**Background**

People who have lost the left hand below the elbow need a myoelectric arm in a small adult size: a hand with moving digits, a detachable wrist, a forearm and a socket. The wearer gives two muscle signals, open and close, and has one sound hand for everything else. About 200 arms a year are needed in this size and side, each forearm fitted to one person.

**Goals**

- Give key, tripod, hook and pointing grips, with fingers that close round uneven objects.
- Grip with at least 30 N in tripod and 26.5 N in key grip.
- Close the fingers fully within 1.2 s.
- Turn the wrist through at least 300°, and hold its set angle against 1 N m.
- Let the wearer remove the hand without tools, but never by accident.
- Run for a day on one charge.

**Constraints**

- Hand: at most 185 mm from wrist to middle fingertip and 85 mm across the knuckles.
- Complete arm: at most 790 g.
- The limb ends 125 mm from the wrist and is 57 mm wide at the elbow bones.
- Loads: a 152 N bag in the hook grip; 32 N on each fingertip; 44 N sideways on the index finger at its middle joint; 40 N on the thumb; a 500 N push along the forearm.
- A knock on the back of an open finger must fold it, not break it.
- Supply: 7.4 V nominal, charged by the clinic's 8.4 V lithium charger with a 4.75 × 1.7 mm plug. The wearer must never be connected to the charger.
- Environment: sweat inside the socket, dust and light splashes outside. No immersion.
- Parts and assembly: at most €4,000 an arm, including tooling written off over one year.

# The design

**1. What the loads ask of the hand**

The 32 N on an open fingertip is the hardest case for the finger drive. The middle joint moves with the knuckle, so the load works on a lever of about 106 mm, or 3.4 N m. With 32 N on all four tips, 153 mm from the wrist, the wrist sees 128 N × 153 mm = 19.6 N m. The bag and the four loaded fingertips bend the socket's seat about equally.

**2. One motor for each digit**

One motor could pull all four fingers through a balance bar. It would need four times the screw force, and could not hold the index finger straight for pointing without a clutch. I give each digit its own 7.4 V, 2.3 W gearmotor with encoder.

Moving the thumb between key and tripod grip would take a sixth motor, more wires and more mass. The wearer has a free hand, so the thumb swings by hand between two places 68° apart, held by a sprung ball. A sensor tells the board which place is set.

**3. Folding the finger drive into the palm**

With motor and screw in line, the 37 mm motor would end about 10 mm behind the wrist seam. So the motor lies above its screw, 9.2 mm away, and turns it through gears of 14 and 32 teeth.

- Reduction: 5 × 32/14 = 11.4.
- The 3 mm screw has a 0.6 mm lead. Its lead angle of about 4° locks it, so a grip holds without current.
- At stall the nut pulls an estimated 226 N. On a 9.2 mm lever and a 100 mm reach that gives just over 20 N a finger, and 37 N for two after friction.
- The stroke is 13.1 mm. At the motor's free speed of 15,200 rpm the nut runs 13.3 mm/s, which would close the finger in 1.0 s.
- Held open against 32 N, the screw carries 3.4 N m ÷ 7.3 mm ≈ 470 N. A thrust ball bearing takes it.

**4. Fingers that curl, and give way**

A crossed steel link from above the knuckle to below the middle joint turns the fingertip 1.14 times the knuckle's 90°. No second motor or cord is needed. The drive pin rides in a 6 mm slot of the finger link. A knock folds the open finger by about 40°, and a small spring straightens it.

The finger links are curved outside and forked at both ends. At 800 a year, casting them in A356 saves milling the curved skin from bar. Only bores, channel and pocket are milled. The drive housings, one at each knuckle, are milled from 7075-T6, because guide bore, bearing seat and pivot must line up.

**5. A thumb with its drive inside**

The thumb has room for motor and screw in line, with a 16:1 head. Its nut pushes about 250 N on a lever of at least 9.8 mm: 250 × 9.8 ÷ 78 = 31 N at the pad. In tripod grip the locked screw backs the fingers' 37 N. A metal tube round the motor keeps grip loads off its case. A folded EPDM bellows covers the root and the slack loop of motor wires.

**6. One plate that carries everything**

The chassis is milled from 7075-T6. Each finger unit sits in a 1.5 mm deep channel that sets its angle, on two M2 screws of class 10.9. A lifted fingertip loads the front screw with about 310 N, or 150 MPa, against a preload of roughly 1,000 N at 0.4 N m. Under the gear bays, where the plate is thinnest, a keel runs down to the wrist. I estimate 130 MPa there and 230 MPa at notches with all four tips loaded.

**7. A wrist that one hand can work**

A release button would need a press and a pull together, and could be pressed by accident. Here the wearer turns the hand, then draws it off. Twelve 3 mm balls in the plug lock into a groove of the forearm's cup. Past one end of the 330° range, one stiffer click turns a lock ring and lets the balls drop. I estimate 3.8 N m for that click.

Four sprung balls in 24 notches hold the angle: 4 × 14 N × 1.5 × 14 mm ≈ 1.2 N m before friction. Plug, cup, lock ring and lock plate are 420 stainless, which can be hardened where balls roll or click. On the plug only the notched end is hardened, so that the mouths of the ball holes can be staked. A cup left solid outside would weigh 57 g. A groove turned round it takes off 11 g and leaves 1.9 mm of steel over the ball race.

**8. Carrying the bag into the socket**

Both socket screws sit at the same distance from the wrist, so they cannot resist bending about the line between them. A taper at the socket's end and a heel about 50 mm behind it do that. With the forearm level the taper sees 152 N × 274 mm ÷ 52 mm ≈ 800 N. Behind the hatch a pad does the taper's work, 12 mm nearer the heel, and sees up to 1,040 N. A shoulder takes the 500 N push on about 200 mm², or 2.5 MPa. Under these loads the screws' sleeve nuts carry pull and twist only.

Between wrist and socket nothing bears on the shell, so its wall is 1.8 mm there instead of 2.5 mm, which saves about 5 g. A strip along the outer side keeps the full thickness. With the bag I estimate 16 MPa at the hatch's edge, about a third of what sintered PA12 bears briefly; creep under a bag carried for long is still to be calculated.

Socket, shell and hatch follow one limb, so they are sintered in PA12 without tools. The hand covers are sintered too: an assumed €15,000 mould over 200 arms would add €75 to each.

**9. Current, fuse and skin**

- The 1.8 Ah pack lies between wrist and limb, under a screwed hatch.
- Five stalled motors would draw 6.2 A and blow the pack's 3 A fuse. The board therefore tightens two digits at a time, at 2.6 A.
- A two-pole changeover switch connects the battery either to the arm or to the charging port, never both.
- A four-pole coaxial contact on the wrist axis carries supply, ground and both signals at any angle.
- Each motor has six leads to one board under the back of the hand.

**Bought parts**

Gearmotors, thrust bearings, PTFE-lined knuckle bushes, dowel pins, balls, electrodes, battery, switch, port, fuses, coaxial contact, reed sensor, magnet, snap ring, inserts, spacers and screws.

**Making**

- Milled: chassis, drive housings, fingertip cores, thumb bracket, swing block and thumb housing.
- Turned: axles, screws, nuts and wrist parts.
- Laser-cut, then drilled in jigs: flat links, lock plate and detent plate.
- Sintered: shell, hatch, socket and covers.
- Pressed in simple moulds: fingertips, pads, button and bellows.

**Assembly and service**

1. Build each drive in its housing. Pin on the cross link, slide on the finger link, then fit the fingertip and axles.
2. Screw the wrist plate to the chassis, then add thumb, finger units and board.
3. Close the covers, then stretch on the bellows and bond its lips.
4. Screw on the wrist plug, put in its balls, press the hand over the lock ring and fit the snap ring.
5. Bond the coupling into the shell. Slide in the socket and screw it fast.
6. Fit the electrodes from inside, then battery and hatch.
7. Push the unlocked hand into the cup and turn it to its place, which locks it.

A finger unit comes off with two screws once covers and board are off. That means unscrewing the wrist plug and cutting the bellows' bond, so a new bellows goes on.

**Check against the brief**

- Grips: met; each digit moves alone.
- Tripod 30 N: met, 37 N calculated. Key 26.5 N: met, 31 N calculated. Both are at 7.4 V; under about 6.3 V the key grip falls short, so the board must ask for a charge before then.
- Closing in 1.2 s: not yet shown. The 1.0 s is at free speed; the time with the drag of gears and screw has to be worked out and measured.
- Wrist: met, 330° and 1.2 N m before friction.
- Removal without tools: met. Safety against accidental release: to be tested.
- Hand size: met, 165 mm long and about 75 mm across the knuckles.
- Mass of 790 g: missed. I estimate 843 g, of which the hand is 487 g. Five motors with metal drives cost that weight, and the grooved cup and thinner shell wall win back only 16 g. Before release another 53 g must come off. How thin the socket's wall can be without losing fit or strength, and which other parts can give the rest, has to be worked out; any excess that remains needs your consent. The model doesn't have this further lightening.
- Limb fit: the socket's inside starts 125 mm from the wrist and is 57 mm wide at the elbow bones, as asked. Each socket is made to its wearer; comfort and hold to be tested.
- Bag, fingertip, side, thumb and push loads: to be tested, first at the chassis notches.
- Knocked finger: folding provided; to be tested.
- A day on one charge: open. If the 3.3 V electronics draw their full 250 mA all day, the pack lasts 16 h at best, before any grip. Their real draw and a day's grips must be added up, then tested; the board may need a sleep mode, or the pack more capacity.
- 7.4 V supply, charger plug and separation from the wearer: met.
- Sweat, dust and splashes: to be tested. Gaskets seal the electrode windows, but the finger joints are open, so dust and splashes can reach drives and board. Wipers at the knuckles and a coating on the board must be added; the model has neither.
- €4,000: not costed; parts, assembly and tooling must be priced before release. Sintered covers, cast finger links and laser-cut flat links serve it.

design.py (build123d, millimetres) builds the pieces and their assembly, and ends with product, the parts list, where each made piece names the folder of its shop programs. Its other words: bodies: what moves as one, the first standing still; joins: how the copies of a body hold; joints: a tree, each at 0 in the pose drawn; stops: copies that meet at the end of a range; loops: pins that close a linkage; couples: gears, screws, belts and cables; followers: pushed along until they touch; springs: their two ends; order: each copy with the way it comes from, and how far; show: about six seconds of the product at work; stands: false if it is held, hung or bolted down; mounted: what a wall, door or bench holds; pushed: stays until it is moved on; slings: cloth or cord fast to two bodies; yearly: how many are made in a year; spec: the ratings, loads, sizes and flows of such a product; drives: what moves each axis; tools: tool points with their payload; harnesses: wires and cables with their ends, holds and runs, cut to length. Part 1 of 3:

FILE: design.py
"""Left myoelectric forearm: a small five-motor hand on a quick-disconnect wrist, a shell and a socket."""
import math
from functools import cache

from build123d import *


# Hand frame: X from the wrist seam to the fingers, Y toward the little finger, Z out of the back of the hand.
# A profile lists circles (u, v, radius) that its outline wraps counter-clockwise; a negative radius is a hollow.
# A row is a section (x, y0, y1, z0, z1, fullness above, fullness below); fullness 2 is an ellipse.


def sin(degrees):
    return math.sin(math.radians(degrees))


def cos(degrees):
    return math.cos(math.radians(degrees))


def tan(degrees):
    return math.tan(math.radians(degrees))


def polar(radius, degrees):
    return radius * cos(degrees), radius * sin(degrees)


# ---------------------------------------------------------------- Sizes

COARSE = {1.6: 0.35, 2: 0.4, 2.5: 0.45, 3: 0.5}  # ISO metric pitches

REST_HEIGHT, REST_ROLL, REST_PITCH = 36.7, 7.6, 1

# Fingers: x runs along each from its knuckle axis, z out of its back.
FINGERS = ["index", "middle", "ring", "little"]
KNUCKLES = [(85, -26.5, 5), (86.5, -9, 5), (84, 8.5, 2), (83, 26, -1)]
FAN = [-5, -2, 1.5, 5.5]
FLEXED = [40.5, 49, 58, 68]
OPEN, CLOSED = -12, 78
LONG, SHORT = 38, 35
LENGTHS = [LONG, LONG, LONG, SHORT]
END_SET = 8  # bend of the end link when the finger is open
ANCHOR = polar(6.2, 47)  # fixed pin of the cross link
LINK_PIN = polar(5.6, -44)  # its pin on the end link: the middle joint turns 1.14 times the knuckle
LINK_HEAD, LINK_SLOT, LINK_SCREW_L, LINK_THREAD = (3.6, 1.4), (1, 0.9), 6.3, 2.3  # slotted pivot screw: head's diameter and height, slot's width and depth
DRIVE_PIN = polar(9.2, -52)
FOLD = 6  # slot in which the drive pin rides when the finger is pushed shut
CLEVIS, CLEVIS_T, CROSS_T, EYE_R, SLIT = 11, 2, 1.2, 2.1, 1.5
PIN, PIVOT = 2, 3
RUN, PRESS = 0.03, 0.02  # play of a running fit, interference of a press fit
CLEVIS_W, CROSS_W, FORK_W, CORE_SLIT = 2.4, 2.8, 2.2, -1.6
KNUCKLE_AXLE, MIDDLE_AXLE = (3, 13.6, 2), (2.5, 11, 1.6)  # diameter, length, thread
AXLES = KNUCKLE_AXLE, MIDDLE_AXLE
AXLE_THREAD = 2.5  # deep, in diameters
KNUCKLE_BUSH = (3, 4.5, 4, 7, 0.75)  # PTFE-lined, ISO 3547: bore, outside, length, flange, flange width; 38 MPa at the rated tip load
FLANGE_PROUD = 0.15  # the flanges take a finger's side thrust
TONGUE_W, KEEL_W, CHANNEL_W = 6.4, 8, 2.5
RETURN_SPRING = dict(wire=0.4, outer=3.5, active_coils=15, free_length=20.5, fitted_length=14)  # seats on a ledge each side of the channel
SPRING_FROM = DRIVE_PIN[0] + EYE_R - 0.2  # the eye of the clevis link nests in its end coil
SPRING_BORE, SPRING_FLOOR = RETURN_SPRING["outer"] + 0.3, SPRING_FROM + RETURN_SPRING["fitted_length"]
LINK_ROWS = [(-10, 5.6, -1.2, 1.2), (-9, 6.8, -4.5, 4.5), (-7, 7.6, -7.2, 7.2), (-4, 8.1, -9.1, 9.3), (0, 8.3, -9.8, 10.1),
             (5, 8.2, -8.6, 10.5), (8, 7.9, -7.4, 10.3), (11, 7.3, -6.4, 9.1), (20, 6.8, -4.9, 7.6), (28, 6.5, -4.5, 6.1)]  # x, half width, z0, z1
FORK_ROWS = [(-2, 6.7, -4.4, 4.6), (0, 6.7, -4.2, 4.2), (3, 6.2, -3, 3), (4.2, 5.4, -0.8, 0.8)]  # from the middle joint
KNUCKLE_ROOM = [(-12, -12, 0), (5.4, -12, 0), (2.1, -6.3, 0), (2.8, -4.4, 0), (5.6, -2, 0), (8.6, 1, 0), (0, 0, 8.6), (-3.8, 7.8, 0), (-3.8, 12, 0), (-12, 12, 0)]
TONGUE_ROOM = [(-9.2, -9, 0), (6, -9, 0), (6, 7, 0), (-3.2, 7, 0), (-3.2, 1.8, 0), (-9.2, 1.8, 0)]
KEEL = [(1, -10.1, 0), (11, -7.8, 4), (21.5, -7.3, 2.2), (25, -3, 0), (1, -3, 0)]  # its strap under the slot carries the closed finger's drive pin
CHANNEL = [(0, -12, 0), (34, -12, 0), (34, 0.3, 0), (4, 6.6, 0), (0, 6.6, 0)]  # for cross link and clevis link
LINK_POCKET, POCKET_FLOOR = [(15.2, 0, 3.6), (24.3, 0, 3.6)], -3  # lightens the link under its inset
CAST_R = 0.6  # inside corners of a finger link
INSET_FROM, INSET_TO, INSET_W, INSET_FLOOR, INSET_SLOPE, INSET_FLARE = 10.5, 29, 9.4, 5.9, 10, 4.5
CORE_BACK = [(5.5, 5.5, 0), (-2.9, 3.3, 0)]  # lies bare between the skin and the middle joint
END_CORE = [(0, 0, 2.9), (*LINK_PIN, 2.4), (8.4, -3, -1.6), (30, 0.6, 2), (22, 2.3, 1.5), (18.4, 4.7, -1.6), (7.1, 4.7, -1.6), *CORE_BACK]
TIP_STUD = (22.5, 1.2, 2.2, 0.8)  # two studs of the skin sit in a hole of the core: x, z, diameter, height
AIR_CUSHION = [(27, -0.8, 1.4), (33.5, 0, 2.5), (30, 0.6, 1.8)]
TIP_ROWS = [(5.5, 4.8, -2.6, 5.6, 3.5), (7.5, 6.3, -3.8, 6.1, 2.9), (13, 6.9, -4.6, 6.8, 2.6), (22, 6.5, -4.6, 6.7, 2.4), (28, 6.6, -5.2, 6.2, 2.3),
            (33, 6.7, -5.5, 5.5, 2.2), (37, 5.6, -4.3, 4.4, 2.1), (39.5, 3.2, -2.2, 2.8, 2), (40.2, 1, -0.5, 1.2, 2)]  # x, half width, z0, z1, fullness
SNUG = 0.975  # size of a silicone skin against its core
TIP_SEAM, SEAM_W, SEAM_DEEP = [(5, 2), (22, 2), (26.5, 7.5)], 0.5, 0.3

# Knuckle with its drive: the motor lies above the lead screw and turns it through a spur pair
KNUCKLE_W, SLIT_END = 9, -5.5
MODULE, PINION_TEETH, WHEEL_TEETH, GEAR_W, BACKLASH = 0.4, 14, 32, 2.5, 0.04
SHIFT = 0.3  # of the tooth profile: out on the pinion, in on the wheel
SCREW_Z = -8
MOTOR_Z = SCREW_Z + MODULE * (PINION_TEETH + WHEEL_TEETH) / 2
GUIDE_D, GUIDE_FRONT, GUIDE_END, GUIDE_FLOOR, GUIDE_ROUGH = 6, -10, -42, -51, 5.8
GUIDE_Z, GUIDE_CHAMFER, CHAMFER_FROM = -12.3, 2.2, -26
MOTOR_FACE, REAR, FOOT_Z, FOOT_SCREWS = -52, -54.5, -14.5, (-42.5, -34)
MOTOR_D, NOSE_D, SHAFT_D, SHAFT_FLAT = 10, 5, 2, 0.75
FINGER_MOTOR, THUMB_MOTOR = (37, 4.7), (40, 2.5)  # length, threaded nose
OUTLET, TAIL_OUTLET = (3.2, 6.3), (2.6, 0.6)  # of a finger motor's leads: from its tail, over its axis; the thumb motor's leave on its axis
THRUST = (3, 8, 3.5)  # F3-8M: bore, outside, height
SCREW_BUSH = (3.02, 4.5, 4.1, 5.6, 0.8)  # its flange lies on the guide's floor and takes the screw's rearward thrust
GEAR_X = REAR - THRUST[2]
SCREW_D, LEAD, SCREW_TIP, SCREW_BODY, SCREW_BODY_D, WHEEL_SEAT, SCREW_TAIL = 3, 0.6, -21.6, -42.6, 5, 2.5, 2
END_PLAY = 0.1
SCREW_SHOULDER = GUIDE_FLOOR + SCREW_BUSH[4] + END_PLAY
NUT_REAR, NUT_FRONT, NUT_THREAD, NUT_FORK = -24, 2.3, 6, -16.6
NUT_STOP = -20.3  # a pin through the nut's fork ends the opening stroke; the encoder is zeroed there at a third of the stall current
KNUCKLE = [(0, 0, 8.3), (-7.4, 6.7, -1.6), (-14.4, 5.1, 0), (-16, -2.4, -1.6), (-51, -2.4, -1.6), (MOTOR_FACE, -1, 0), (MOTOR_FACE, 6, 0), (REAR, 6, 0),
           (REAR, GUIDE_Z, 0), (-46.6, -13.9, -1.6), (-45, FOOT_Z, 0), (-31.5, FOOT_Z, 0), (-29.9, -13.9, -1.6), (GUIDE_FRONT, GUIDE_Z, 0),
           (-8.4, -4.6, -1.6), (-4.6, -4.6, -1.6), (0, 0, 4.8), (*ANCHOR, 2.2)]

# Thumb: swings about X by hand, flexes by its motor. Its frame: x from the flexion pin along it, z out of its back.
SWING_Y, SWING_Z, LATERAL, SWING = -23, -15.5, 62, 68
THUMB_X, THUMB_OUT, THUMB_ANGLE, THUMB_RANGE = 31, 7, 41, [-28, 42]
THUMB_ANCHOR = polar(11.2, 92)  # fixed pin of its clevis link
THUMB_AXIS, THUMB_NUT_Z, THUMB_PIN_Z, THUMB_NUT_D, THUMB_NUT_L = 15.5, 13.2, 10.7, 10, 10
HOUSING_W, HOUSING_REAR, HOUSING_FLOOR, HOUSING_NECK, HOUSING_END, NECK_D = 12, -2, 21.5, 23, 33, 11.6
THUMB_HOUSING = [(0, 0, 3.6), (10, 4.1, -3.1), (HOUSING_END, 7.2, 0), (HOUSING_END, 21.5, 0), (HOUSING_NECK, 21.5, 0), (HOUSING_REAR, 19.4, 0), (-5.1, 7, -3.1)]
HOUSING_SLOT = (8.5, 14)  # front end and roof of the slot for the swing block
MOUNT_THREAD, MOUNT_PITCH, THUMB_COLLAR, THUMB_MOTOR_FACE = 9, 0.75, 24, 35.5
TUBE_D, TUBE_END, SPANNER_HOLE = 11.4, 64, (1.5, 1.5)  # metal core round the motor; hole for a hook spanner
THUMB_SCREW_TIP, THUMB_LEAD, DRIVE_SLOT = 1, 0.5, (30, 32.5, 1)  # slot for the gearhead's tongue: from, to, width
BLOCK_W, BLOCK_FROM, BLOCK_TO, BRACKET_FROM, BRACKET_TO, BRACKET_EDGE = 7, 13.6, 36.5, 9.5, 40, -6.4
DETENT_R, STOP_R, STOP_D, STOP_DEEP, STOP_LUG = 7, 4, 2.5, 4.5, -22.7
THUMB_BALL_D, THUMB_MOUTH, DETENT_PLATE_T, DETENT_DOWEL = 5, 4, 1.5, (-19.6, -18.9)
THUMB_SPRING = dict(wire=1, outer=5, active_coils=6, free_length=13.3, fitted_length=11)  # 61 N: 0.9 N m about the swing pin
SENSOR_AT, MAGNET_AT = (-15.3, -14.8), (28, -1.8)  # the magnet's pole faces one end of the reed
BRACKET_WEB, STOP_SCREW_X, SENSOR, SENSOR_X = (-17.5, -17.3), 38.3, (2.7, 10), 19
STOP_SLOT = (LATERAL - 1.4, 20, LATERAL - SWING - 8)
BRACKET_SCREWS, CAP_SEAT = [(14, -10.3), (35.5, -10.3)], (5.8, 3)
THUMB_ROWS = [(24, 9.8, 4.6, 25.2, 2.1), (36, 9.8, 4.8, 25.1, 2.1), (45, 9.7, 5.4, 25, 2.2), (56, 9.2, 6.8, 24.9, 2.2), (68, 9, 7.7, 24.8, 2.2), (77, 9.6, 6.3, 24.2, 2.2),
              (83, 9.2, 6.2, 22.5, 2.1), (88, 6.8, 8.3, 20, 2), (90.7, 3.6, 11.1, 17.1, 2), (91.4, 1, 13.2, 15, 2)]  # x, half width, z0, z1, fullness
NECK = [(0, THUMB_AXIS, NECK_D / 2), (-4.1, 9.3, -1.6), (-1.7, 8.1, 0.8), (1.7, 8.1, 0.8), (4.1, 9.3, -1.6)]  # with a key against the collar's twist
NECK_KEY_END, COLLAR_PIN, COLLAR_PLAY = 31, (28, 9.15), 0.15  # a pin through the key holds the collar on
CUFF, THUMB_CORE_D, THUMB_CORE_END, DUCT_W, DUCT_TOP, BOND_LINE = 35.5, 13.6, 85, 3, 23.4, 0.05
DUCT = [(20, 14), (80.8, 14), (80.8, 20), (75.5, DUCT_TOP), (20, DUCT_TOP)]  # the motor's leads turn back in it
PAD_GROOVE = [(76.6, 0), (77.6, 3.4), (78.8, 3.4), (79.8, 1.6)]  # x and depth on the diameter
DUCT_RIB = [(60, 14), (81.8, 14), (81.8, 20.5), (78, DUCT_TOP), (60, DUCT_TOP)]
THUMB_SEAM = [(54, 3.8), (72, 2.8)]  # round the panel on its back: x, radius
COLLAR_SEAM = [(40.5, 2), (39.5, 11), (40, 18), (43, 23), (50, 27)]
COLLAR_GROOVE = (1.5, 0.5)  # width and depth, along that seam
PAD_EDGE = [(45, 2), (43.5, 11), (46, 16.3), (53, 18.8), (63, 20.5), (73, 21.9), (82, 23.6), (88, 27)]

# Bellows sections: centre, swing, lean, half length, half width, fullness toward the back of the hand
BELLOWS = [(26, -12, -2.5, 50, 90, 23.6, 17, 4.6), (24.4, -32.5, -19, 40, 86, 22.5, 17.6, 2.9),
           (24.9, -35.8, -22.3, 40, 80.5, 18.5, 13.2, 2.6), (25.4, -39.9, -23.8, 40, 74.5, 19.4, 15.8, 2.4), (28.3, -42.3, -25.3, 41, 71, 14.1, 11.2, 2.3),
           (31.6, -46.5, -27.4, 43, 62, 15.2, 14.2, 2.3), (35.6, -49.1, -29.6, 50, 55, 11.4, 10.8, 2.2), (39.5, -52.5, -31.5, 56, 46, 11.9, 11.5, 2.1)]
BELLOWS_WALL, WEB_SIDE = 1, 45  # the side that the opposed, open thumb draws out
FOLDS = [(0, 0), (1.6, 0), (-0.5, 3.4), (1.8, -0.4), (-0.5, 1.7), (1.8, -0.6), (-0.5, 0.3), (1.8, -0.5), (0, 0)]  # each section's radius as a crest or root, and its extra depth on the web side
CUFF_SIZE, CUFF_SEAT, CUFF_LIP = (10.4, 10.1, 2.1), 0.7, 2.2
# Both ends of the bellows are stretched over a rigid neck, and a lip is bonded into its groove
LIP, LIP_GRIP, BEAD, NECK_WALL, MOUND = 1.1, 0.2, 1.3, 2.3, 3.5
GROOVE_FROM, GROOVE_TO, NECK_TOP, BEAD_TOP = 0.3, 1.9, 3.1, 4.5  # heights over the mound at the thumb's root

# Hand covers, lofted in a frame rolled to the line of the knuckles
HAND_ROLL, COVER_WALL, RECESS, GAP, EDGE_R = 8, 2, 1, 0.15, 0.7
HAND_ROWS = [(-4, -24, 24, -24, 24, 2, 2), (1, -24.4, 24.4, -24.4, 24.6, 2, 2), (12, -26.5, 28, -24.5, 25.6, 2.1, 2.3), (24, -29.5, 32.3, -23, 25.5, 2.3, 3),
             (38, -32, 33.5, -20, 24.3, 2.5, 4.5), (50, -34, 35, -19.5, 22.8, 2.7, 4.5), (62, -36, 36.3, -18, 20.5, 3.5, 4),
             (74, -37.3, 37, -15.5, 17.6, 4.7, 3.8), (90, -37.5, 37, -14.5, 15, 5.5, 3.8)]
HUMPS = [(-27, 1.2), (-9.5, 2), (8, 1.8), (25.5, 1.4)]  # y and height over each knuckle
COVER_FRONT = [(-8, -40, 0), (72, -40, 0), (72, -11, 0), (75.5, -6, 0), (84, 4.5, -8), (86.5, 14, 0), (86.5, 40, 0), (-8, 40, 0)]
COVER_SPLIT = [(-8, 0), (5, 0), (12, -4), (95, -4), (95, 50), (-8, 50)]
NECK_SPLIT = [(12, -4), (12, -10), (43, -10), (52, -4)]  # the back cover takes the neck's upper side
KNUCKLE_COVER_EDGE = [(70, -42), (66, -36), (61.7, -29), (62.8, -10), (62.3, 10), (60.8, 29), (64, 36), (69, 42)]
KNUCKLE_COVER_FRONT = [(85, -42), (86.2, -20), (86, -4), (84.6, 14), (83, 30), (81.5, 42)]
LAP, LAP_W = 70, 54  # the back cover runs on under the knuckle cover
PANEL = [(16.2, -17), (18, -21), (26, -24), (38, -26.3), (50, -25.8), (57.3, -21.3), (60, -9), (59.7, 8), (58.6, 17), (54.7, 21.8), (47, 23), (35, 23),
         (24, 20.3), (19.8, 17.5), (20.6, 14), (24.8, 6), (25.2, -3), (23.6, -9), (19.6, -13.6)]
SCOOP_AT, SCOOP_LEAN, SCOOP_R = (31.5, -19.7, 22.7), (36, -10), 12.9  # a dish for the fingernail at the panel's edge
BUTTON_EDGE = [(1.2, -15.8), (11.5, -15), (20, -10.6), (23.6, -3.2), (22.8, 5.8), (18.2, 11.8), (11, 14), (1.2, 14)]
BUTTON_AT, BUTTON_D, STEM_TOP, STEM_D = (12.5, -1.3), 14, 25.1, 3
PALM_PAD, PAD_PROUD = [(24, 4), (34, -1), (48, -2), (56, 1), (58, 10), (56, 18), (46, 20.5), (33, 19.5), (23, 14)], 0.8
COVER_SCREW, COVER_SCREW_Z, BOSS_D = (64, 0), -16.4, 5.4

# Chassis and board
CHASSIS_TOP, DECK, ROOT_TOP, ROOT_END, BAY_FROM, BAY_TO, RIB_FROM = -8, 2.7, -3, 11, 20.5, 30, 36.5
CHASSIS = [(2.5, -15.5, 0), (19, -16, 0), (38.2, -18.1, -2.1), (40.3, -25.6, 0), (51.1, -23.5, 2.8), (60.1, -6.3, -3.1), (*COVER_SCREW, 3.2), (60.1, 6.3, -3.1),
           (49, 24, 3), (40, 23.1, 3), (33.4, 16.1, -3.1), (15, 16.1, -3.1), (ROOT_END, 15.5, 0), (2.5, 15.5, 0)]
ROOT = [(2.5, -9, 0), (ROOT_END, -9, 0), (ROOT_END, 9, 0), (2.5, 9, 0)]
GEAR_BAY = [(BAY_FROM, -30, 0), (BAY_TO, -30, 0), (BAY_TO, 35, 0), (BAY_FROM, 35, 0)]
RING_BAY = [(BAY_FROM + 2.1, 3, 2.1), (BAY_TO - 2.1, 3, 2.1), (BAY_TO, 35, 0), (BAY_FROM, 35, 0)]
RING_STEP = [(BAY_FROM, 1.9, 0), (RIB_FROM, 4, 2.1), (RIB_FROM + 2.1, 7, 0), (70, 7, 0), (70, 35, 0), (BAY_FROM, 35, 0)]
LITTLE_STEP = [(30, 22, 0), (70, 22, 0), (70, 35, 0), (30, 35, 0)]
SEAT_HALF = (KNUCKLE_W + 0.1) / 2
SEAT = [(-46, 2.1 - SEAT_HALF, 2.1), (-8, -SEAT_HALF, 0), (-8, SEAT_HALF, 0), (-46, SEAT_HALF - 2.1, 2.1)]
UNDER_RING = [(28, -9, 0), (70, -9, 0), (70, 13, 0), (52, 6, 0), (42.2, -3, 6.1)]  # the keel runs out toward the little finger
UNDER_WING = [(0, -35, 0), (70, -35, 0), (70, BRACKET_EDGE, 0), (0, BRACKET_EDGE, 0)]  # the thumb bracket lies against its wall
UNDER_ROOT = [(0, 12, 0), (16, 14, 0), (16, 20, 0), (0, 20, 0)]
CHASSIS_SCREWS, ROOT_THREAD = [(-6.3, -6.5), (6.3, -6.5), (-3, -14), (6.3, -14)], 6.5
POSTS, POST_L = [(8, -12), (8, 12), (40, 0)], 20
BOARD_Z, BOARD_T = CHASSIS_TOP + POST_L, 1
SWITCH_TOP = BOARD_Z + BOARD_T + 2.6
BOARD = [(4.5, -15.5), (11, -15.5), (22, -20.5), (52, -20.5), (52, 20.5), (22, 20.5), (11, 15.5), (4.5, 15.5)]
FINGER_SOCKETS, WRIST_SOCKET, THUMB_SOCKET, SENSOR_SOCKET = [(48.6, y) for y in (-15, -5, 5, 15)], (16, 5), (14.3, -10), (8, -3.5)

# Quick-disconnect wrist
PLATE_D, PLATE_FROM, PLATE_TO, SPIGOT_D, SPIGOT_END = 41, -2.5, 2.5, 44, -1.4
FLANGE_D, FLANGE_FRONT, FLANGE_BACK, FLANGE_SCREW_R = 46, -0.3, -4.3, 18
PLUG_D, PLUG_BORE, PLUG_END, PLUG_CHAMFER, BALL_D, BALLS, BALL_X = 30, 26, -17.5, 0.5, 3, 12, -11
PLUG_PLAY, STAKED = 0.04, (2.88, 0.35)  # width and depth of a ball hole's staked mouth
COUPLING_D, COUPLING_FRONT, COUPLING_BACK, COUPLING_SCREW_R = 41, -4.6, -17.6, 17.8
LEAD_IN, BALL_RELIEF = (2.6, 33.4), 0.5  # length and mouth of the cup's cone; the chamfer that lets the detent balls seat and keeps them in
CUP_GROOVE = (BALL_X, -6.2, 36)  # lightens the cup in front of its screws: from, to, diameter of its floor
RACE_D, RACE_BACK, RACE_FLANK = PLUG_BORE + 2 * BALL_D + 0.2, BALL_X - 1.7, 30  # on this flank the balls draw the plug home
RING_D, RING_BACK, RING_FLOOR, COAX_THREAD, COAX_D, COAX_BACK, ARM_ROLL = 44, -26.6, -23.6, 8, 20, -33, 36
RESIN_KEYS = (RING_BACK + 2, RING_BACK + 5.5)
TRACK_T, TRACK_R, TRACK_BORE, EAR_R, EAR_W, EARS = 1.5, 12.7, 12, 13.1, 3, (20, 135, 245)  # three ears key the lock plate in the plug
TRACK_FACE = PLATE_FROM - TRACK_T
LOCK_FRONT, LOCK_END, LOCK_D, LOCK_BORE, LOCK_CHAMFER = TRACK_FACE - 0.1, -13, PLUG_BORE - 0.06, 16, 0.4
SNAP_RING, SNAP_GROOVE = (27, 23.5, 1.2), 1.3  # SB26 as seated: outside, inside, thickness; width of its groove
SNAP_BACK = LOCK_END - SNAP_RING[2]
UNLOCK, LOCK_TRAVEL, FLUTE_D, FLUTE_END, BALL_DROP = 15, 16, 3, BALL_X + 1.7, 1.1
FLUTE = [polar(15, -7), polar(13.3, -UNLOCK), polar(13.3, -LOCK_TRAVEL - 1)]  # the cutter's way down a ramp and along the bottom; the balls stay on the land for 7 degrees
LOCK_R, LOCK_DETENTS, OPEN_SEAT = 10.2, (0, 30, 120, 150, 240, 270), 1.2  # six sprung balls hold the ring shut with 2 N m, and open with 0.7
LUG_D, LUG_L, LUG_AT, TRACK_PLAY = 2.8, 1.4, 312, 0.05  # ends the ring's travel in a notch of the lock plate
LUG_NOTCH = [(*polar(TRACK_R + 0.1, LUG_AT - 7), 0), *((*polar(LOCK_R, LUG_AT + turn), -LUG_D / 2 - TRACK_PLAY) for turn in (0, LOCK_TRAVEL)),
             (*polar(TRACK_R + 0.1, LUG_AT + LOCK_TRAVEL + 7), 0)]
EAR = [(0, 0, TRACK_R), (EAR_R, -7.8, -0.3), (EAR_R, 0, EAR_W / 2 - TRACK_PLAY), (EAR_R, 7.8, -0.3)]  # circles by distance, turn and radius
LOCK_PLATE = [*((*polar(reach, ear + turn), r) for ear in EARS for reach, turn, r in EAR), EAR[0], *LUG_NOTCH]
KEY_X, KEY_D, KEY_HEAD, KEY_TIP, KEY_L, KEY_SHANK, KEY_THROW, KEY_PLAY = -7.2, 3, 3.8, 1, 5.9, 4.1, 1, 0.1  # the key pin lies toward -Y
KEY_PIN = [(0, KEY_TIP), ((KEY_D - KEY_TIP) / 2, KEY_D), (KEY_SHANK, KEY_D), (KEY_SHANK, KEY_HEAD), (KEY_L - (KEY_HEAD - KEY_TIP) / 2, KEY_HEAD), (KEY_L, KEY_TIP)]
KEY_SEAT = LOCK_BORE / 2 + KEY_SHANK - KEY_THROW
WRIST_RANGE, RELEASE_PIN, RELEASE_R, RELEASE_DEEP, DOG_AT, DOG_REACH = [-180, 150], (2.5, 8), 10, 5, 90, 15
RELEASE_AT = polar(RELEASE_R, DOG_AT + WRIST_RANGE[0] - DOG_REACH)
DOG_END, DOG_TOP, DOG_HALF = PLUG_END + 0.3, 10.9, RELEASE_R * sin(DOG_REACH) - RELEASE_PIN[0] / 2  # the squeezed snap ring passes it by 0.27
HUB_D, HUB_BORE, HUB_FOOT, HUB_BACK = LOCK_BORE - 0.2, 11.6, 2 * RELEASE_R, COUPLING_BACK - 4
KEYWAY, KEYWAY_END = [(7.85, 0, 1), (10.85, -3, 1), (10.85, 3, 1)], KEY_X - 1.8  # a vee in the hub, which faces the key pin at the end of the wrist's range
NOTCHES, NOTCH_W, NOTCH_DEEP, DETENT_BORE = 24, 2.5, 0.8, 3.1
WRIST_DETENTS = [polar((PLUG_D + PLUG_BORE) / 4, 90 * k) for k in range(4)]
DETENT_SPRING = dict(wire=0.5, outer=3, active_coils=5, free_length=6.9, fitted_length=5.2)  # 14 N each: 1.8 N m at the wrist
DETENT_SEAT, THUMB_SEAT = (math.sqrt(ball**2 - mouth**2) / 2 for ball, mouth in ((BALL_D, NOTCH_W), (THUMB_BALL_D, THUMB_MOUTH)))  # of a seated ball's centre above the face
DETENT_DEEP = DETENT_SEAT + BALL_D / 2 + DETENT_SPRING["fitted_length"]
LOCK_SEATS = [(polar(LOCK_R, turn + shift), mouth) for shift, mouth in ((0, NOTCH_W), (UNLOCK, OPEN_SEAT)) for turn in LOCK_DETENTS]
THUMB_DETENT_DEEP = THUMB_SEAT + THUMB_BALL_D / 2 + THUMB_SPRING["fitted_length"]
FLANGE_SCREWS = [polar(FLANGE_SCREW_R, 90 * k) for k in range(4)]
COUPLING_SCREWS = [polar(COUPLING_SCREW_R, ARM_ROLL + turn) for turn in (65, 115, 245, 295)]

# Forearm: x toward the elbow, y toward the crook of the arm, z to the outer side.
SHELL_WALL, SOCKET_WALL, SOCKET_GAP, BRIM_R, SHELL_EDGE_R = 2.5, 3, 0.4, 1.2, 0.8
THIN_WALL, THIN_FROM, THIN_TO, THICK_STRIP = 1.8, 28, 116, 9  # lighter wall between wrist and socket; half width of the strip that stays thick
ARM_ROWS = [(-2, -24.8, 24.8, -24.8, 24.8, 2), (22, -25, 25.2, -24.8, 25, 2), (45, -25.4, 25.8, -25, 25.7, 2), (72, -26.5, 27.2, -25.5, 27.5, 2),
            (104, -28.7, 29.7, -27.8, 30.5, 2), (130, -30.8, 33, -31, 33, 2.05), (148, -31.5, 37, -33, 34.4, 2.15), (165, -31.5, 44, -33.7, 35, 2.35),
            (185, -30.5, 53, -34, 35.2, 2.7), (222, -29, 56, -34, 35.2, 3)]
SOCKET_END = [(122, -5, 7, -3, 9, 2), (126, -16, 18, -14, 20, 2), (135, -26.5, 29, -26.3, 29, 2.05)]
CONDYLE_GRIP = 3  # the socket is 57 wide at the elbow bones and 51 between its ears
SHELL_TRIM = [(130, 50), (146, 38.5), (157, 32.5), (171, 28), (186, 22.6), (195.5, 14), (200, 2), (198.5, -9), (192.5, -20), (183, -30), (170, -41)]
SOCKET_TRIM = [(136, 56), (150, 43), (161, 38.2), (176, 37.3), (192, 35), (203, 29.8), (210.5, 20.5), (212.5, 9), (205.5, -1), (198, -13), (189, -26), (176, -41)]
INNER_EAR = [0, 1, 4.5, 5, 2, 0, 0, 0, 0, 0, 0, 0]  # how much higher the trim runs on the inner side
INNER_TRIM = [(x, y + rise) for (x, y), rise in zip(SOCKET_TRIM, INNER_EAR)]
BRIM_ROLL = (1.9, 3, 6)  # height of the rolled brim, its width at that height, and the width over which it runs out
ELECTRODE, ELECTRODE_X, ELECTRODE_SITES = (27, 18, 10), 161.5, [(22, 24.6), (190, 24.3)]  # turn about the arm and height of the skin face
LEG_Z, LEG_D, ELECTRODE_LEAD = 4.3, 2.4, (-3.8, 4.8)
LEAD_WAY = [(-12, 3.4), (-12, 7), (-20.5, 7), (-27, 5.6), (-44, 3.6), (-44, -0.5), (-25, 1.4), (-20, 3.4)]  # passes the 4 x 2.8 plug between socket and shell
LEAD_WAY_W = 5.5
GASKET, GASKET_Z, GASKET_GRIP = (37, 22, 1.5), 1, 0.35  # seals an electrode's window against sweat
GASKET_HOLE = (ELECTRODE[0] - 2 * GASKET_GRIP, ELECTRODE[1] - 2 * GASKET_GRIP, 4 - GASKET_GRIP)
BUMP_TOP = 11.5  # over the skin
BUMP = [(-13, 13, 8.3, 8, 1), (-14.8, 14.6, 9.9, 7, 0.85), (-16.7, 16, 11.3, 6, 0.47), (-19, 17.5, 13, 4.5, 0.14), (-23.5, 19.5, 16, 3.5, -0.05)]  # x0, x1, half width, fullness, share of its height
SOCKET_SCREW_X, SOCKET_SCREW_SITES = 185.5, [(21, 34.2), (159, 33)]
SLEEVE_NUT = (4, 5.5, 5.8, 8, 0.8)  # thread, barrel, length, flange, flange width; the barrel is a dowel through both walls
# A taper on the socket's end and its heel, 50 apart, bear in the shell and take the bending; the shoulder takes a push
TAPER_AXIS, TAPER, SEAT_PLAY = (0, 1, 1), [(126, 53.8), (126.8, 55.6), (136, 57)], 0.1  # x and diameter
SHOULDER, TAPER_END, HEEL, HATCH_ROOM = (122, 50), 146, (177, -4), 22.3  # x and bore; x and y where the heel begins; half width left free for the hatch
HATCH_BAND = (139.5, 147, -18, 18)  # x and y of a pad that bears in the taper's place behind the hatch
BATTERY, BATTERY_X, BATTERY_PAD, BATTERY_BARB, CRADLE_TOP = (52, 21, 34), 50, (44, 16, 2), 0.4, 11  # two 103450 cells
HATCH = [(39, -8.5, 7), (103, -13, 7), (130.2, -13, 7), (130.2, 13, 7), (103, 13, 7), (39, 8.5, 7)]  # on the inner side, over plugs and battery
HATCH_GAP, HATCH_LEDGE, HATCH_SCREWS = 0.25, 2, [(37.5, 24.7, 0), (131.8, 31.1, -6.5)]  # x, height and lean of the wall
HATCH_BOSS = 7.5
SWITCH_X, SWITCH_PANEL, PANEL_Z = 114, (23, 30, 2), 24.4  # sunk, so that a sleeve doesn't work the switch
SWITCH_Y, SWITCH_BODY, SWITCH_LUGS = 6.5, (19, 12.7, 11), 17
SWITCH_PINS = [(x, y) for y in (-3, 3) for x in (-7, 0, 7)]  # of each pole: hand, battery, charger
JACK_Y, JACK_NUT, JACK_L, FUSE, FUSE_X = -8.5, (8, 10, 2), 13, (4, 8.5, 8), 10


# ---------------------------------------------------------------- Frames

HAND = Pos(0, 0, REST_HEIGHT) * Rot(0, REST_PITCH, 0) * Rot(-REST_ROLL, 0, 0) * Plane((0, 0, 0), x_dir=(-1, 0, 0), z_dir=(0, -1, 0)).location
ARM = Plane((0, 0, 0), x_dir=(-1, 0, 0), z_dir=(0, -sin(ARM_ROLL), cos(ARM_ROLL))).location
BAY = Rot(180, 0, 0)  # the forearm's frame with z out of the hatch
PANEL_AT = Pos(SWITCH_X, 0, PANEL_Z)
HATCH_SEATS = [BAY * Pos(x, 0, z) * Rot(0, lean, turn) for (x, z, lean), turn in zip(HATCH_SCREWS, (180, 0))]  # x toward the hatch's end
ROLLED = Rot(-HAND_ROLL, 0, 0)
MOUNTS = [Pos(knuckle) * Rot(0, 0, fan) for knuckle, fan in zip(KNUCKLES, FAN)]
BLOCK = Pos(0, SWING_Y, SWING_Z) * Rot(-LATERAL, 0, 0)
THUMB_ON_BLOCK = Pos(THUMB_X, 0, -THUMB_OUT) * Rot(0, THUMB_ANGLE, 0) * Rot(180, 0, 0)
THUMB = BLOCK * THUMB_ON_BLOCK
X, Y, Z = Vector(1, 0, 0), Vector(0, 1, 0), Vector(0, 0, 1)


def at(frame, x=0, y=0, z=0):
    """A point of a frame, seen from outside it."""
    return tuple((frame * Pos(x, y, z)).position)


def way(frame, direction):
    """A direction of a frame, seen from outside it."""
    return tuple(Vector(at(frame, *direction)) - frame.position)


def facing(point, direction):
    """The place of a round part whose axis points along direction."""
    return Plane(point, z_dir=direction).location


def site(x, turn, height):
    """A place on the forearm's wall, z outward."""
    return Rot(turn, 0, 0) * Pos(x, 0, height)


def swung(radius, angle):
    """Y and Z of a point of the swing block at a swing angle."""
    return SWING_Y - radius * sin(angle), SWING_Z - radius * cos(angle)


def bent(point, angle):
    """x and z of a point after flexing about y."""
    return point[0] * cos(angle) + point[1] * sin(angle), point[1] * cos(angle) - point[0] * sin(angle)


def link_pin(length, flexed, middle):
    """Where the cross link meets the end link, from the knuckle."""
    x, z = bent(LINK_PIN, middle)
    return bent((length + x, z), flexed)


def cross_length(length):
    return round(math.dist(ANCHOR, link_pin(length, OPEN, END_SET)), 1)


def middle_angle(length, flexed):
    """The bend of the middle joint that closes the crossed four-bar."""
    x, z = bent(ANCHOR, -flexed)
    span, arm = math.hypot(length - x, z), math.hypot(*LINK_PIN)
    corner = math.acos((span**2 + arm**2 - cross_length(length) ** 2) / (2 * span * arm))
    return math.degrees(math.atan2(LINK_PIN[1], LINK_PIN[0]) - math.atan2(z, x - length) - corner) % 360


def spanning(a, b, thickness):
    """The place of a flat link from pin a to pin b, both given as x and z."""
    return Plane((a[0], thickness / 2, a[1]), x_dir=(b[0] - a[0], 0, b[1] - a[1]), z_dir=-Y).location


BELLOWS.append((*at(THUMB, CUFF, 0, sum(THUMB_ROWS[1][2:4]) / 2), LATERAL, THUMB_ANGLE, *CUFF_SIZE))
BLOCK_ANCHOR = at(THUMB_ON_BLOCK, THUMB_ANCHOR[0], 0, THUMB_ANCHOR[1])[::2]
SWING_BLOCK = [(BLOCK_FROM, 3.2, 0), (BLOCK_FROM, -10.5, 0), (17.9, -13.6, -3.1), (*BLOCK_ANCHOR, 2.3), (THUMB_X, -THUMB_OUT, 3.4), (BLOCK_TO, -6.5, 0), (BLOCK_TO, 3.2, 0)]
BLOCK_FORK = BLOCK_ANCHOR[1] + 3
WING_Z = KNUCKLES[0][2] + FOOT_Z - DECK
DETENT_FACE = BLOCK_FROM - 0.1
DETENT_LUG = [(SWING_Y, SWING_Z, 3.3), *((*swung(DETENT_R, LATERAL - k * SWING / 2), 3.3) for k in range(3))]
DETENT_PLATE = [*DETENT_LUG, (*DETENT_DOWEL, 2)]
DETENT_HOLES = [((SWING_Y, SWING_Z), PIVOT + 0.1), (DETENT_DOWEL, PIN + 0.1), *((swung(DETENT_R, angle), THUMB_MOUTH) for angle in (LATERAL, LATERAL - SWING))]
BRACKET = [DETENT_LUG[0], *((y, z, 2) for y, z, _ in DETENT_LUG[1:]), (BRACKET_WEB[0], -20.5, 0), (*BRACKET_WEB, 0), (BRACKET_EDGE, BRACKET_WEB[1], 0), (BRACKET_EDGE, WING_Z, 0)]


# ---------------------------------------------------------------- Features

def profile(circles):
    """The face inside a string drawn round the circles."""
    tangents = []
    for (u0, v0, r0), (u1, v1, r1) in zip(circles, circles[1:] + circles[:1]):
        turn = math.degrees(math.atan2(v1 - v0, u1 - u0) - math.acos((r0 - r1) / math.hypot(u1 - u0, v1 - v0)))
        out = Vector(polar(1, turn))
        tangents.append((Vector(u0, v0) + out * r0, Vector(u1, v1) + out * r1))
    edges = []
    for (a, b), (c, _) in zip(tangents, tangents[1:] + tangents[:1]):
        edges.append(Edge.make_line(a, b))
        if (c - b).length > 1e-6:
            edges.append(Edge.make_tangent_arc(b, b - a, c))
    return Face(Wire(edges))


def polygon(points):
    return Face(Wire.make_polygon(points))


def curved(points, *corners):
    """The face inside a spline through the points, closed on itself or over the corners."""
    if not corners:
        return Face(Wire([Edge.make_spline([Vector(p) for p in points], periodic=True)]))
    path = [points[-1], *corners, points[0]]
    return Face(Wire([Edge.make_spline([Vector(p) for p in points]), *(Edge.make_line(a, b) for a, b in zip(path, path[1:]))]))


def grown(points, gap):
    """The points moved away from their centre by gap."""
    centre = sum(map(Vector, points), Vector()) / len(points)
    return [tuple(Vector(p) + (Vector(p) - centre).normalized() * gap) for p in points]


def rounded(length, width, radius):
    u, v = length / 2 - radius, width / 2 - radius
    return profile([(-u, -v, radius), (u, -v, radius), (u, v, radius), (-u, v, radius)])


def across(face, width):
    """A face drawn in x and z, extruded to both sides."""
    return Solid.extrude(Plane.XZ.offset(width / 2) * face, Y * width)


def upright(face, z0, z1):
    return Solid.extrude(Pos(0, 0, z0) * face, Z * (z1 - z0))


def endwise(face, x0, x1):
    """A face drawn in y and z, extruded along x."""
    return Solid.extrude(Plane.YZ.offset(x0) * face, X * (x1 - x0))


def brick(x0, x1, y0, y1, z0, z1):
    return Solid.make_box(x1 - x0, y1 - y0, z1 - z0, Plane((x0, y0, z0)))


def rod(start, direction, diameter, length):
    return Solid.make_cylinder(diameter / 2, length, Plane(start, z_dir=direction))


def turned(steps):
    """A solid of revolution about X through (x, diameter) corners."""
    return Solid.revolve(polygon([(x, d / 2) for x, d in steps]), 360, Axis.X)


def sleeve(x0, x1, outside, inside, edge=0.2):
    """A ring about X with broken outer edges."""
    return turned([(x0, inside), (x0, outside - 2 * edge), (x0 + edge, outside), (x1 - edge, outside), (x1, outside - 2 * edge), (x1, inside)])


def cut(*solids):
    add(list(solids), mode=Mode.SUBTRACT)


def keep(solid):
    add(solid, mode=Mode.INTERSECT)


def hole(start, direction, diameter, depth):
    cut(rod(start, direction, diameter, depth))


def cross_hole(x, z, diameter):
    hole((x, -15, z), Y, diameter, 30)


def tapped(start, direction, diameter, pitch, depth):
    """A blind thread with the drilled hole beyond it."""
    hole(start, direction, diameter, depth)
    hole(start, direction, diameter - pitch, depth + 3 * pitch)


def countersunk(start, direction, screw, depth):
    """Clearance hole and seat of an ISO 10642 screw."""
    hole(start, direction, 1.1 * screw, depth)
    cut(Solid.make_cone(1.12 * screw, screw / 2, 0.62 * screw, Plane(start, z_dir=direction)))


def faired(rows, count):
    """Rows at even steps, on curves that pass through the given ones and never overshoot them."""
    steps = [math.hypot(b[0] - a[0], max(abs(v - u) for u, v in zip(a[1:5], b[1:5]))) for a, b in zip(rows, rows[1:])]
    rates = [[(v - u) / h for u, v in zip(a, b)] for a, b, h in zip(rows, rows[1:], steps)]
    slopes = [rates[0], *([2 * p * q / (p + q) if p * q > 0 else 0 for p, q in zip(a, b)] for a, b in zip(rates, rates[1:])), rates[-1]]
    out = []
    for i in range(count):
        s, k = i * sum(steps) / (count - 1), 0
        while k < len(steps) - 1 and s > steps[k]:
            s, k = s - steps[k], k + 1
        t, h = s / steps[k], steps[k]
        out.append([(1 + 2 * t) * (1 - t) ** 2 * a + t * (1 - t) ** 2 * h * p + t * t * (3 - 2 * t) * b + t * t * (t - 1) * h * q
                    for a, b, p, q in zip(rows[k], rows[k + 1], slopes[k], slopes[k + 1])])
    return out


def outline(x, y0, y1, z0, z1, above, below=None, swell=None, points=24):
    """Points round a row; swell(x, y, turn) moves them."""
    ring = []
    for k in range(points):
        turn = 360 * (k + 0.5) / points - 90
        n = above + ((below or above) - above) * min(max(0.5 - sin(turn), 0), 1)
        r = (abs(cos(turn)) ** n + abs(sin(turn)) ** n) ** (-1 / n)
        y, z = (y0 + y1 + (y1 - y0) * r * cos(turn)) / 2, (z0 + z1 + (z1 - z0) * r * sin(turn)) / 2
        ring.append(Vector(x, y, z) + (swell(x, y, turn) if swell else Vector()))
    return ring


def closed(ring):
    return Wire([Edge.make_spline(ring, periodic=True, parameters=list(range(len(ring) + 1)))])


def body(rows, inset=0, count=20, **shaping):
    """A smooth solid along x through the rows."""
    return Solid.make_loft([closed(outline(x, y0 + inset, y1 - inset, z0 + inset, z1 - inset, *n, **shaping)) for x, y0, y1, z0, z1, *n in faired(rows, count)])


def digit(rows, inset=0):
    """A body whose rows give a half width."""
    return body([(x, -half, half, *rest) for x, half, *rest in rows], inset, 26)


def bell(value, middle, half):
    return cos(90 * min(abs(value - middle) / half, 1)) ** 2


def hand_swell(x, y, turn):
    """The ball of the thumb, the web before it, the edge of the hand and the knuckle humps."""
    out = 5.5 * bell(x, 26, 30) * bell(turn, 182, 36) - 3.4 * bell(x, 64, 28) * bell(turn, 207, 36) + 2 * bell(x, 60, 32) * bell(turn, 45, 45)
    humps = bell(min(x, 84), 84, 24) * math.sqrt(max(sin(turn), 0)) * sum(high * bell(y, middle, 9) for middle, high in HUMPS)
    return Vector(0, out * cos(turn), out * sin(turn) + humps)


@cache
def hand_body(inset=0):
    return ROLLED * body(HAND_ROWS, inset, 14, swell=hand_swell, points=56)


@cache
def mound(height):
    """The hand, raised toward the thumb's side round the thumb's root: a level of the neck that holds the bellows."""
    def swell(x, y, turn):
        return hand_swell(x, y, turn) + Vector(0, *polar(MOUND * bell(x, 25, 23) * bell(turn, 185, 50), turn))

    return ROLLED * body(HAND_ROWS, -height, 14, swell=swell, points=56)


@cache
def arm_body(inset=0):
    return body(ARM_ROWS, inset, 18)


def condyle_grip(x, y, turn):
    """The socket's ears press in above the elbow bones and flare out again at the brim."""
    return Vector(0, 0, -CONDYLE_GRIP * bell(x, 195, 24) * bell(y, 19, 22) * sin(turn))


@cache
def brim_line(outer_side):
    return Edge.make_spline([Vector(p) for p in (SOCKET_TRIM if outer_side else INNER_TRIM)]).positions([k / 200 for k in range(201)])


def rolled_brim(x, y, turn):
    """The socket's outside swells along its brim, where it stands clear of the shell."""
    high, wide, fade = BRIM_ROLL
    off = min(math.dist((x, y), (p.X, p.Y)) for p in brim_line(sin(turn) > 0))
    return condyle_grip(x, y, turn) + Vector(0, *polar(high * bell(max(off, wide), wide, fade) * bell(min(x, 174), 174, 26) * bell(min(y, 14), 14, 12), turn))


@cache
def link_body(length):
    return digit([(*row, 3.5) for row in LINK_ROWS + [(length + x, *rest) for x, *rest in FORK_ROWS]])


def bellows_ring(k, inset):
    x, y, z, swing, lean, long, wide, full = BELLOWS[k]
    frame = Pos(x, y, z) * Rot(-swing, lean, 0) * Rot(90, 0, 0)

    def crease(x, y, turn):
        return Vector(0, *polar(-FOLDS[k][1] * bell(turn, WEB_SIDE, 130), turn))

    return [Vector(at(frame, *p)) for p in outline(0, inset - long, long - inset, inset - wide, wide - inset, full, min(full, 2.6), crease)]


@cache
def bellows_root(inset=0):
    return Solid.make_loft([closed(bellows_ring(k, inset)) for k in (0, 1)])


def flank_normals(k):
    """The outward directions, all round, of the straight wall from one fold to the next."""
    (r0, _), (r1, _) = FOLDS[k:k + 2]
    a, b, normals = bellows_ring(k, r0), bellows_ring(k + 1, r1), []
    for m in range(len(a)):
        along, around = b[m] - a[m], a[(m + 1) % len(a)] + b[(m + 1) % len(a)] - a[m - 1] - b[m - 1]
        lean = (r0 - r1) / along.length
        normals.append(around.cross(along).normalized() * math.sqrt(1 - lean**2) + along.normalized() * lean)
    return normals


def bellows_bands(inset):
    """The rings of each crest, flank and root in turn."""
    bands, before = [], [(p - q).normalized() for p, q in zip(bellows_ring(1, 0), bellows_ring(1, 1))]
    for k, (radius, _) in enumerate(FOLDS[1:-1], 1):
        normals = [before, flank_normals(k)]
        for i in (0, 1, 0):
            normals.insert(i + 1, [(p + q).normalized() for p, q in zip(*normals[i:i + 2])])
        fold = [[centre + n * (radius - inset) for centre, n in zip(bellows_ring(k, radius), ring)] for ring in normals]
        bands += [[bands[-1][-1], fold[0]], fold] if bands else [[bellows_ring(1, inset), *fold[1:]]]
        before = normals[-1]
    return [[bellows_ring(0, inset), bands[0][0]], *bands, [bands[-1][-1], bellows_ring(-1, inset)]]


@cache
def bellows_body(inset=0):
    """Four folds from the ball of the thumb to the cuff."""
    sides = [face for band in bellows_bands(inset) for face in Shell.make_loft([closed(ring) for ring in band]).faces()]
    return Solid(Shell(sides + [Face(closed(bellows_ring(k, inset))) for k in (0, -1)]))


def gear_face(teeth, shift):
    """An involute spur gear of 20 degrees, with a tooth on +x."""
    pitch = MODULE * teeth / 2
    base, root, tip = pitch * cos(20), pitch + (shift - 1.25) * MODULE, pitch + (shift + 1) * MODULE
    thicker = 2 * shift * MODULE * tan(20) - BACKLASH

    def half_tooth(r):
        involute = [math.tan(a) - a for a in (math.radians(20), math.acos(min(base / r, 1)))]
        return 90 / teeth + math.degrees(involute[0] - involute[1] + thicker / pitch / 2)

    edges, radii = [], (max(base, root), pitch, tip)
    for k in range(teeth):
        middle, foot = 360 * k / teeth, half_tooth(root)
        for side in (-1, 1):
            edges.append(Edge.make_three_point_arc(*(polar(r, middle + side * half_tooth(r)) for r in radii)))
            edges.append(Edge.make_line(polar(root, middle + side * foot), polar(base, middle + side * foot)))
        edges.append(Edge.make_three_point_arc(*(polar(tip, middle + side * half_tooth(tip)) for side in (-1, 0, 1))))
        edges.append(Edge.make_three_point_arc(*(polar(root, middle + a) for a in (foot, 180 / teeth, 360 / teeth - foot))))
    return Face(Wire(edges))


# ---------------------------------------------------------------- Forearm

def electrode_case(play=0):
    length, width, thick = ELECTRODE
    with BuildPart() as case:
        add(upright(rounded(length + 2 * play, width + 2 * play, 4), 0.5, thick + play))
        fillet(case.edges().group_by(Axis.Z)[-1], 2)
    return case.part


def electrode_bump(place):
    """A flat over the electrode, whose flanks run out into the shell."""
    frame, rings = site(ELECTRODE_X, *place), []
    wall = frame.inverse() * arm_body()
    for x0, x1, half, full, share in BUMP:
        feet = [wall.find_intersection_points(Axis((p.Y, p.Z, BUMP_TOP), -Z))[0][0] for p in outline(0, x0, x1, -half, half, full, points=40)]
        rings.append([p + Z * share * (BUMP_TOP - p.Z) for p in feet])
    top, *flank, base = (closed(ring) for ring in (*rings, [Vector(p.X, p.Y, 0) for p in rings[-1]]))
    return frame * Solid(Shell([Face(top), *Shell.make_loft([top, *flank]).faces(), *Shell.make_loft([flank[-1], base]).faces(), Face(base)]))


def hatch_zone(gap=0):
    return BAY * upright(profile([(x, y, r + gap) for x, y, r in HATCH]), CRADLE_TOP + 0.3, 40)


def hatch_bosses(width, floor):
    return [seat * upright(profile([(0, 0, width / 2), (width / 2 + 0.2, -width / 2, 0), (width / 2 + 0.2, width / 2, 0)]), floor, 0) for seat in HATCH_SEATS]


def screw_seat(frame):
    """For an M3 countersunk screw in the forearm's curved wall."""
    countersunk(at(frame), way(frame, -Z), 3, 6)
    cut(frame * rod((0, 0, 0), Z, 7, 4))


def socket_taper(play=0):
    steps = [*TAPER, (TAPER_END, TAPER[-1][1])]
    return Pos(TAPER_AXIS) * turned([(TAPER[0][0], 0), *((x, d + 2 * play) for x, d in steps), (TAPER_END, 0)])


def hatch_side():
    return brick(100, TAPER_END, -HATCH_ROOM, HATCH_ROOM, -40, 0)


def lead_ways():
    return [site(ELECTRODE_X, *place) * Pos(0, ELECTRODE_LEAD[0], 0) * across(polygon(LEAD_WAY), LEAD_WAY_W) for place in ELECTRODE_SITES]


def shell_zone(gap=0):
    return upright(curved(grown(SHELL_TRIM, gap), (0, -41), (0, 50)), -50, 50)

def make_forearm_shell():
    length, width, height = BATTERY
    rail, end = width / 2 + 0.7 * BATTERY_PAD[2], BATTERY_X + length  # squeezes each foam pad by 30%
    with BuildPart() as cradle:  # one side, with floor, end stops and a barb over the pad
        add(brick(BATTERY_X - 2.2, end + 2.2, width / 2 - 3, rail + 2, -32, CRADLE_TOP))
        add([brick(x, x + 2, rail, 32, -32, CRADLE_TOP) for x in (BATTERY_X - 2.2, end + 0.2)])
        cut(brick(BATTERY_X - 0.2, end + 0.2, 0, rail, -height / 2, BATTERY_PAD[1] / 2 + 0.2), brick(BATTERY_X - 0.2, end + 0.2, 0, rail - BATTERY_BARB, 0, CRADLE_TOP))
    with BuildPart() as seat:
        add(brick(SHOULDER[0], TAPER[-1][0] - 0.5, -40, 40, -40, 40))
        cut(socket_taper(SEAT_PLAY), hatch_side())
        hole(TAPER_AXIS, X, SHOULDER[1], TAPER_END)
    with BuildPart() as room:
        add(arm_body(SHELL_WALL))
        for y in (THICK_STRIP, -THICK_STRIP - 40):
            add(arm_body(THIN_WALL) & brick(THIN_FROM, THIN_TO, y, y + 40, -40, 40))
        cut(seat.part)
        cut(brick(-3, -RING_BACK, -30, 30, -30, 30), BAY * cradle.part, BAY * cradle.part.mirror(Plane.XZ))
        cut(hatch_zone(HATCH_LEDGE) - arm_body(SHELL_WALL + HATCH_LEDGE))
        cut(*hatch_bosses(HATCH_BOSS, -SHELL_WALL - 4))
        for place in ELECTRODE_SITES:
            add(site(ELECTRODE_X, *place) * electrode_case(0.3))
    with BuildPart() as shell:
        add(arm_body())
        keep(shell_zone())
        fillet(shell.edges().filter_by(lambda edge: edge.is_closed), SHELL_EDGE_R)
        add([electrode_bump(place) for place in ELECTRODE_SITES])
        cut(room.part)
        hole((0, 0, 0), X, RING_D + 0.2, -RING_BACK)
        hole((0, 0, 0), X, FLANGE_D + 0.8, -COUPLING_FRONT)
        for place in SOCKET_SCREW_SITES:
            frame = site(SOCKET_SCREW_X, *place)
            cut(frame * rod((0, 0, 0), -Z, SLEEVE_NUT[1] + SEAT_PLAY, 6), frame * rod((0, 0, 0), Z, 7.8, 3))
        cut(*lead_ways())
        cut(hatch_zone() - arm_body(SHELL_WALL + 0.05))
        cut(hatch_zone(-HATCH_LEDGE) - hatch_bosses(HATCH_BOSS - 0.1, -10))
        cut(*(seat * rod((0, 0, 0), -Z, 4, 8) for seat in HATCH_SEATS))
    return shell.part


def make_hatch():
    """Carries switch, charging port and electrode fuse, which are wired on the bench."""
    length, width, thick = SWITCH_PANEL
    panel = BAY * PANEL_AT
    with BuildPart() as hatch:
        add(hatch_zone(-HATCH_GAP))
        keep(arm_body())
        cut(arm_body(SHELL_WALL) - panel * upright(rounded(length + 2 * thick, width + 2 * thick, 2 + thick), -thick, 9))
        cut(panel * upright(rounded(length, width, 2), 0, 9))
        cut(panel * Pos(0, SWITCH_Y, 0) * upright(rounded(SWITCH_BODY[0] + 0.3, SWITCH_BODY[1] + 0.3, 0.2), -6, 1))
        cut(panel * rod((0, JACK_Y, 1), -Z, JACK_NUT[0] + 0.2, 7))
        for seat in HATCH_SEATS:
            screw_seat(seat)
    return hatch.part


def make_socket():
    length, width, thick = ELECTRODE
    _, barrel, nut_l, flange, flange_w = SLEEVE_NUT
    outside = SHELL_WALL + SOCKET_GAP
    rows = SOCKET_END + ARM_ROWS[6:]
    limb = [(x + SOCKET_WALL * (1 - k / 3), *rest) for k, (x, *rest) in enumerate(SOCKET_END)] + ARM_ROWS[6:]
    limb[0] = (limb[0][0], *(v + SOCKET_WALL * side for v, side in zip(limb[0][1:5], (-1, 1, -1, 1))), 2)
    frames = [site(ELECTRODE_X, *place) for place in ELECTRODE_SITES]
    seat = Solid.make_loft([(Pos(0, 0, GASKET_Z + z) * rounded(GASKET[0] + 2 + 4 * z, GASKET[1] + 2 + z, 6)).outer_wire() for z in (0, 5)])
    room = body(limb, outside + SOCKET_WALL, 20, swell=condyle_grip, points=32) - [frame * seat for frame in frames]
    with BuildPart() as socket:
        add(body(rows, outside, 40, swell=rolled_brim, points=56))
        add(socket_taper() - hatch_side())
        add(arm_body(SHELL_WALL + SEAT_PLAY) & brick(*HATCH_BAND, -40, 0))
        cut(room)
        loft([Pos(0, 0, z) * curved(trim, (100, -41), (100, 56)) for trim, z in ((INNER_TRIM, -36), (SOCKET_TRIM, 36))], mode=Mode.INTERSECT)
        fillet(max(socket.faces(), key=lambda face: face.bounding_box().min.X + face.bounding_box().max.X).edges(), BRIM_R)
        add((arm_body(SHELL_WALL + SEAT_PLAY) & shell_zone(-0.5) & brick(HEEL[0], 220, -40, HEEL[1], -40, 40)) - arm_body(outside + SOCKET_WALL / 2))
        for frame in frames:  # window, rebate of the gasket and seats of the two legs
            cut(frame * upright(rounded(length + 0.6, width + 0.6, 4), -6, thick + 3))
            cut(frame * upright(rounded(GASKET[0] + 0.4, GASKET[1] + 0.4, 5.2), -6, GASKET_Z + GASKET[2]))
            cut(frame * brick(-length / 2 - 3.5, length / 2 + 3.5, -LEG_D / 2, LEG_D / 2, -6, LEG_Z + LEG_D / 2))
        cut(*lead_ways())
        for place in SOCKET_SCREW_SITES:
            frame = site(SOCKET_SCREW_X, *place)
            cut(frame * rod((0, 0, 0), -Z, barrel + SEAT_PLAY, 12), frame * rod((0, 0, flange_w - nut_l), -Z, flange + 0.2, 6))
    return socket.part


def make_electrode_gasket():
    """Stretched round the electrode's case, and glued into its rebate."""
    with BuildPart() as gasket:
        extrude(rounded(*GASKET[:2], 5), GASKET[2])
        cut(upright(rounded(*GASKET_HOLE), 0, GASKET[2]))
    return gasket.part


def make_battery_pad():
    with BuildPart() as pad:
        extrude(rounded(*BATTERY_PAD[:2], 2), BATTERY_PAD[2])
    return pad.part


# ---------------------------------------------------------------- Wrist

def make_lamination_ring():
    with BuildPart() as ring:
        add(sleeve(RING_BACK, COUPLING_FRONT, RING_D, COAX_THREAD + 0.5, 0.4))
        hole((COUPLING_BACK, 0, 0), X, COUPLING_D, 15)
        hole((HUB_BACK, 0, 0), X, HUB_FOOT, 15)
        hole((RING_FLOOR, 0, 0), -X, COAX_D + 2, 10)
        for x in RESIN_KEYS:
            cut(turned([(x, RING_D - 2), (x, RING_D), (x + 2, RING_D), (x + 2, RING_D - 2)]))
        for y, z in COUPLING_SCREWS:
            hole((COUPLING_BACK, y, z), -X, 3.4, 10)
        for y, z in WRIST_DETENTS:
            hole((PLUG_END, y, z), -X, DETENT_BORE, DETENT_DEEP)
        hole((COUPLING_BACK, *RELEASE_AT), -X, RELEASE_PIN[0] + 0.05, RELEASE_DEEP)
    return ring.part


def make_lock_hub():
    """Its rim holds the key pin out in every working position. The release pin lies half in its foot and keys it."""
    foot = HUB_FOOT - 0.05
    with BuildPart() as hub:
        add(turned([(HUB_BACK, COAX_THREAD), (HUB_BACK, foot - 0.8), (HUB_BACK + 0.4, foot), (COUPLING_BACK, foot), (COUPLING_BACK, HUB_D),
                    (COUPLING_FRONT - LOCK_CHAMFER, HUB_D), (COUPLING_FRONT, HUB_D - 2 * LOCK_CHAMFER), (COUPLING_FRONT, HUB_BORE),
                    (COUPLING_BACK, HUB_BORE), (COUPLING_BACK, COAX_THREAD)]))
        cut(endwise(profile(KEYWAY), KEYWAY_END, 0))
        hole((COUPLING_BACK, *RELEASE_AT), -X, RELEASE_PIN[0] + 0.05, RELEASE_DEEP)
    return hub.part


def race_flank(diameter):
    """x and diameter on the cone that the locked balls touch."""
    return BALL_X + BALL_D / 2 / sin(RACE_FLANK) - (diameter - PLUG_BORE - BALL_D) / 2 / tan(RACE_FLANK), diameter
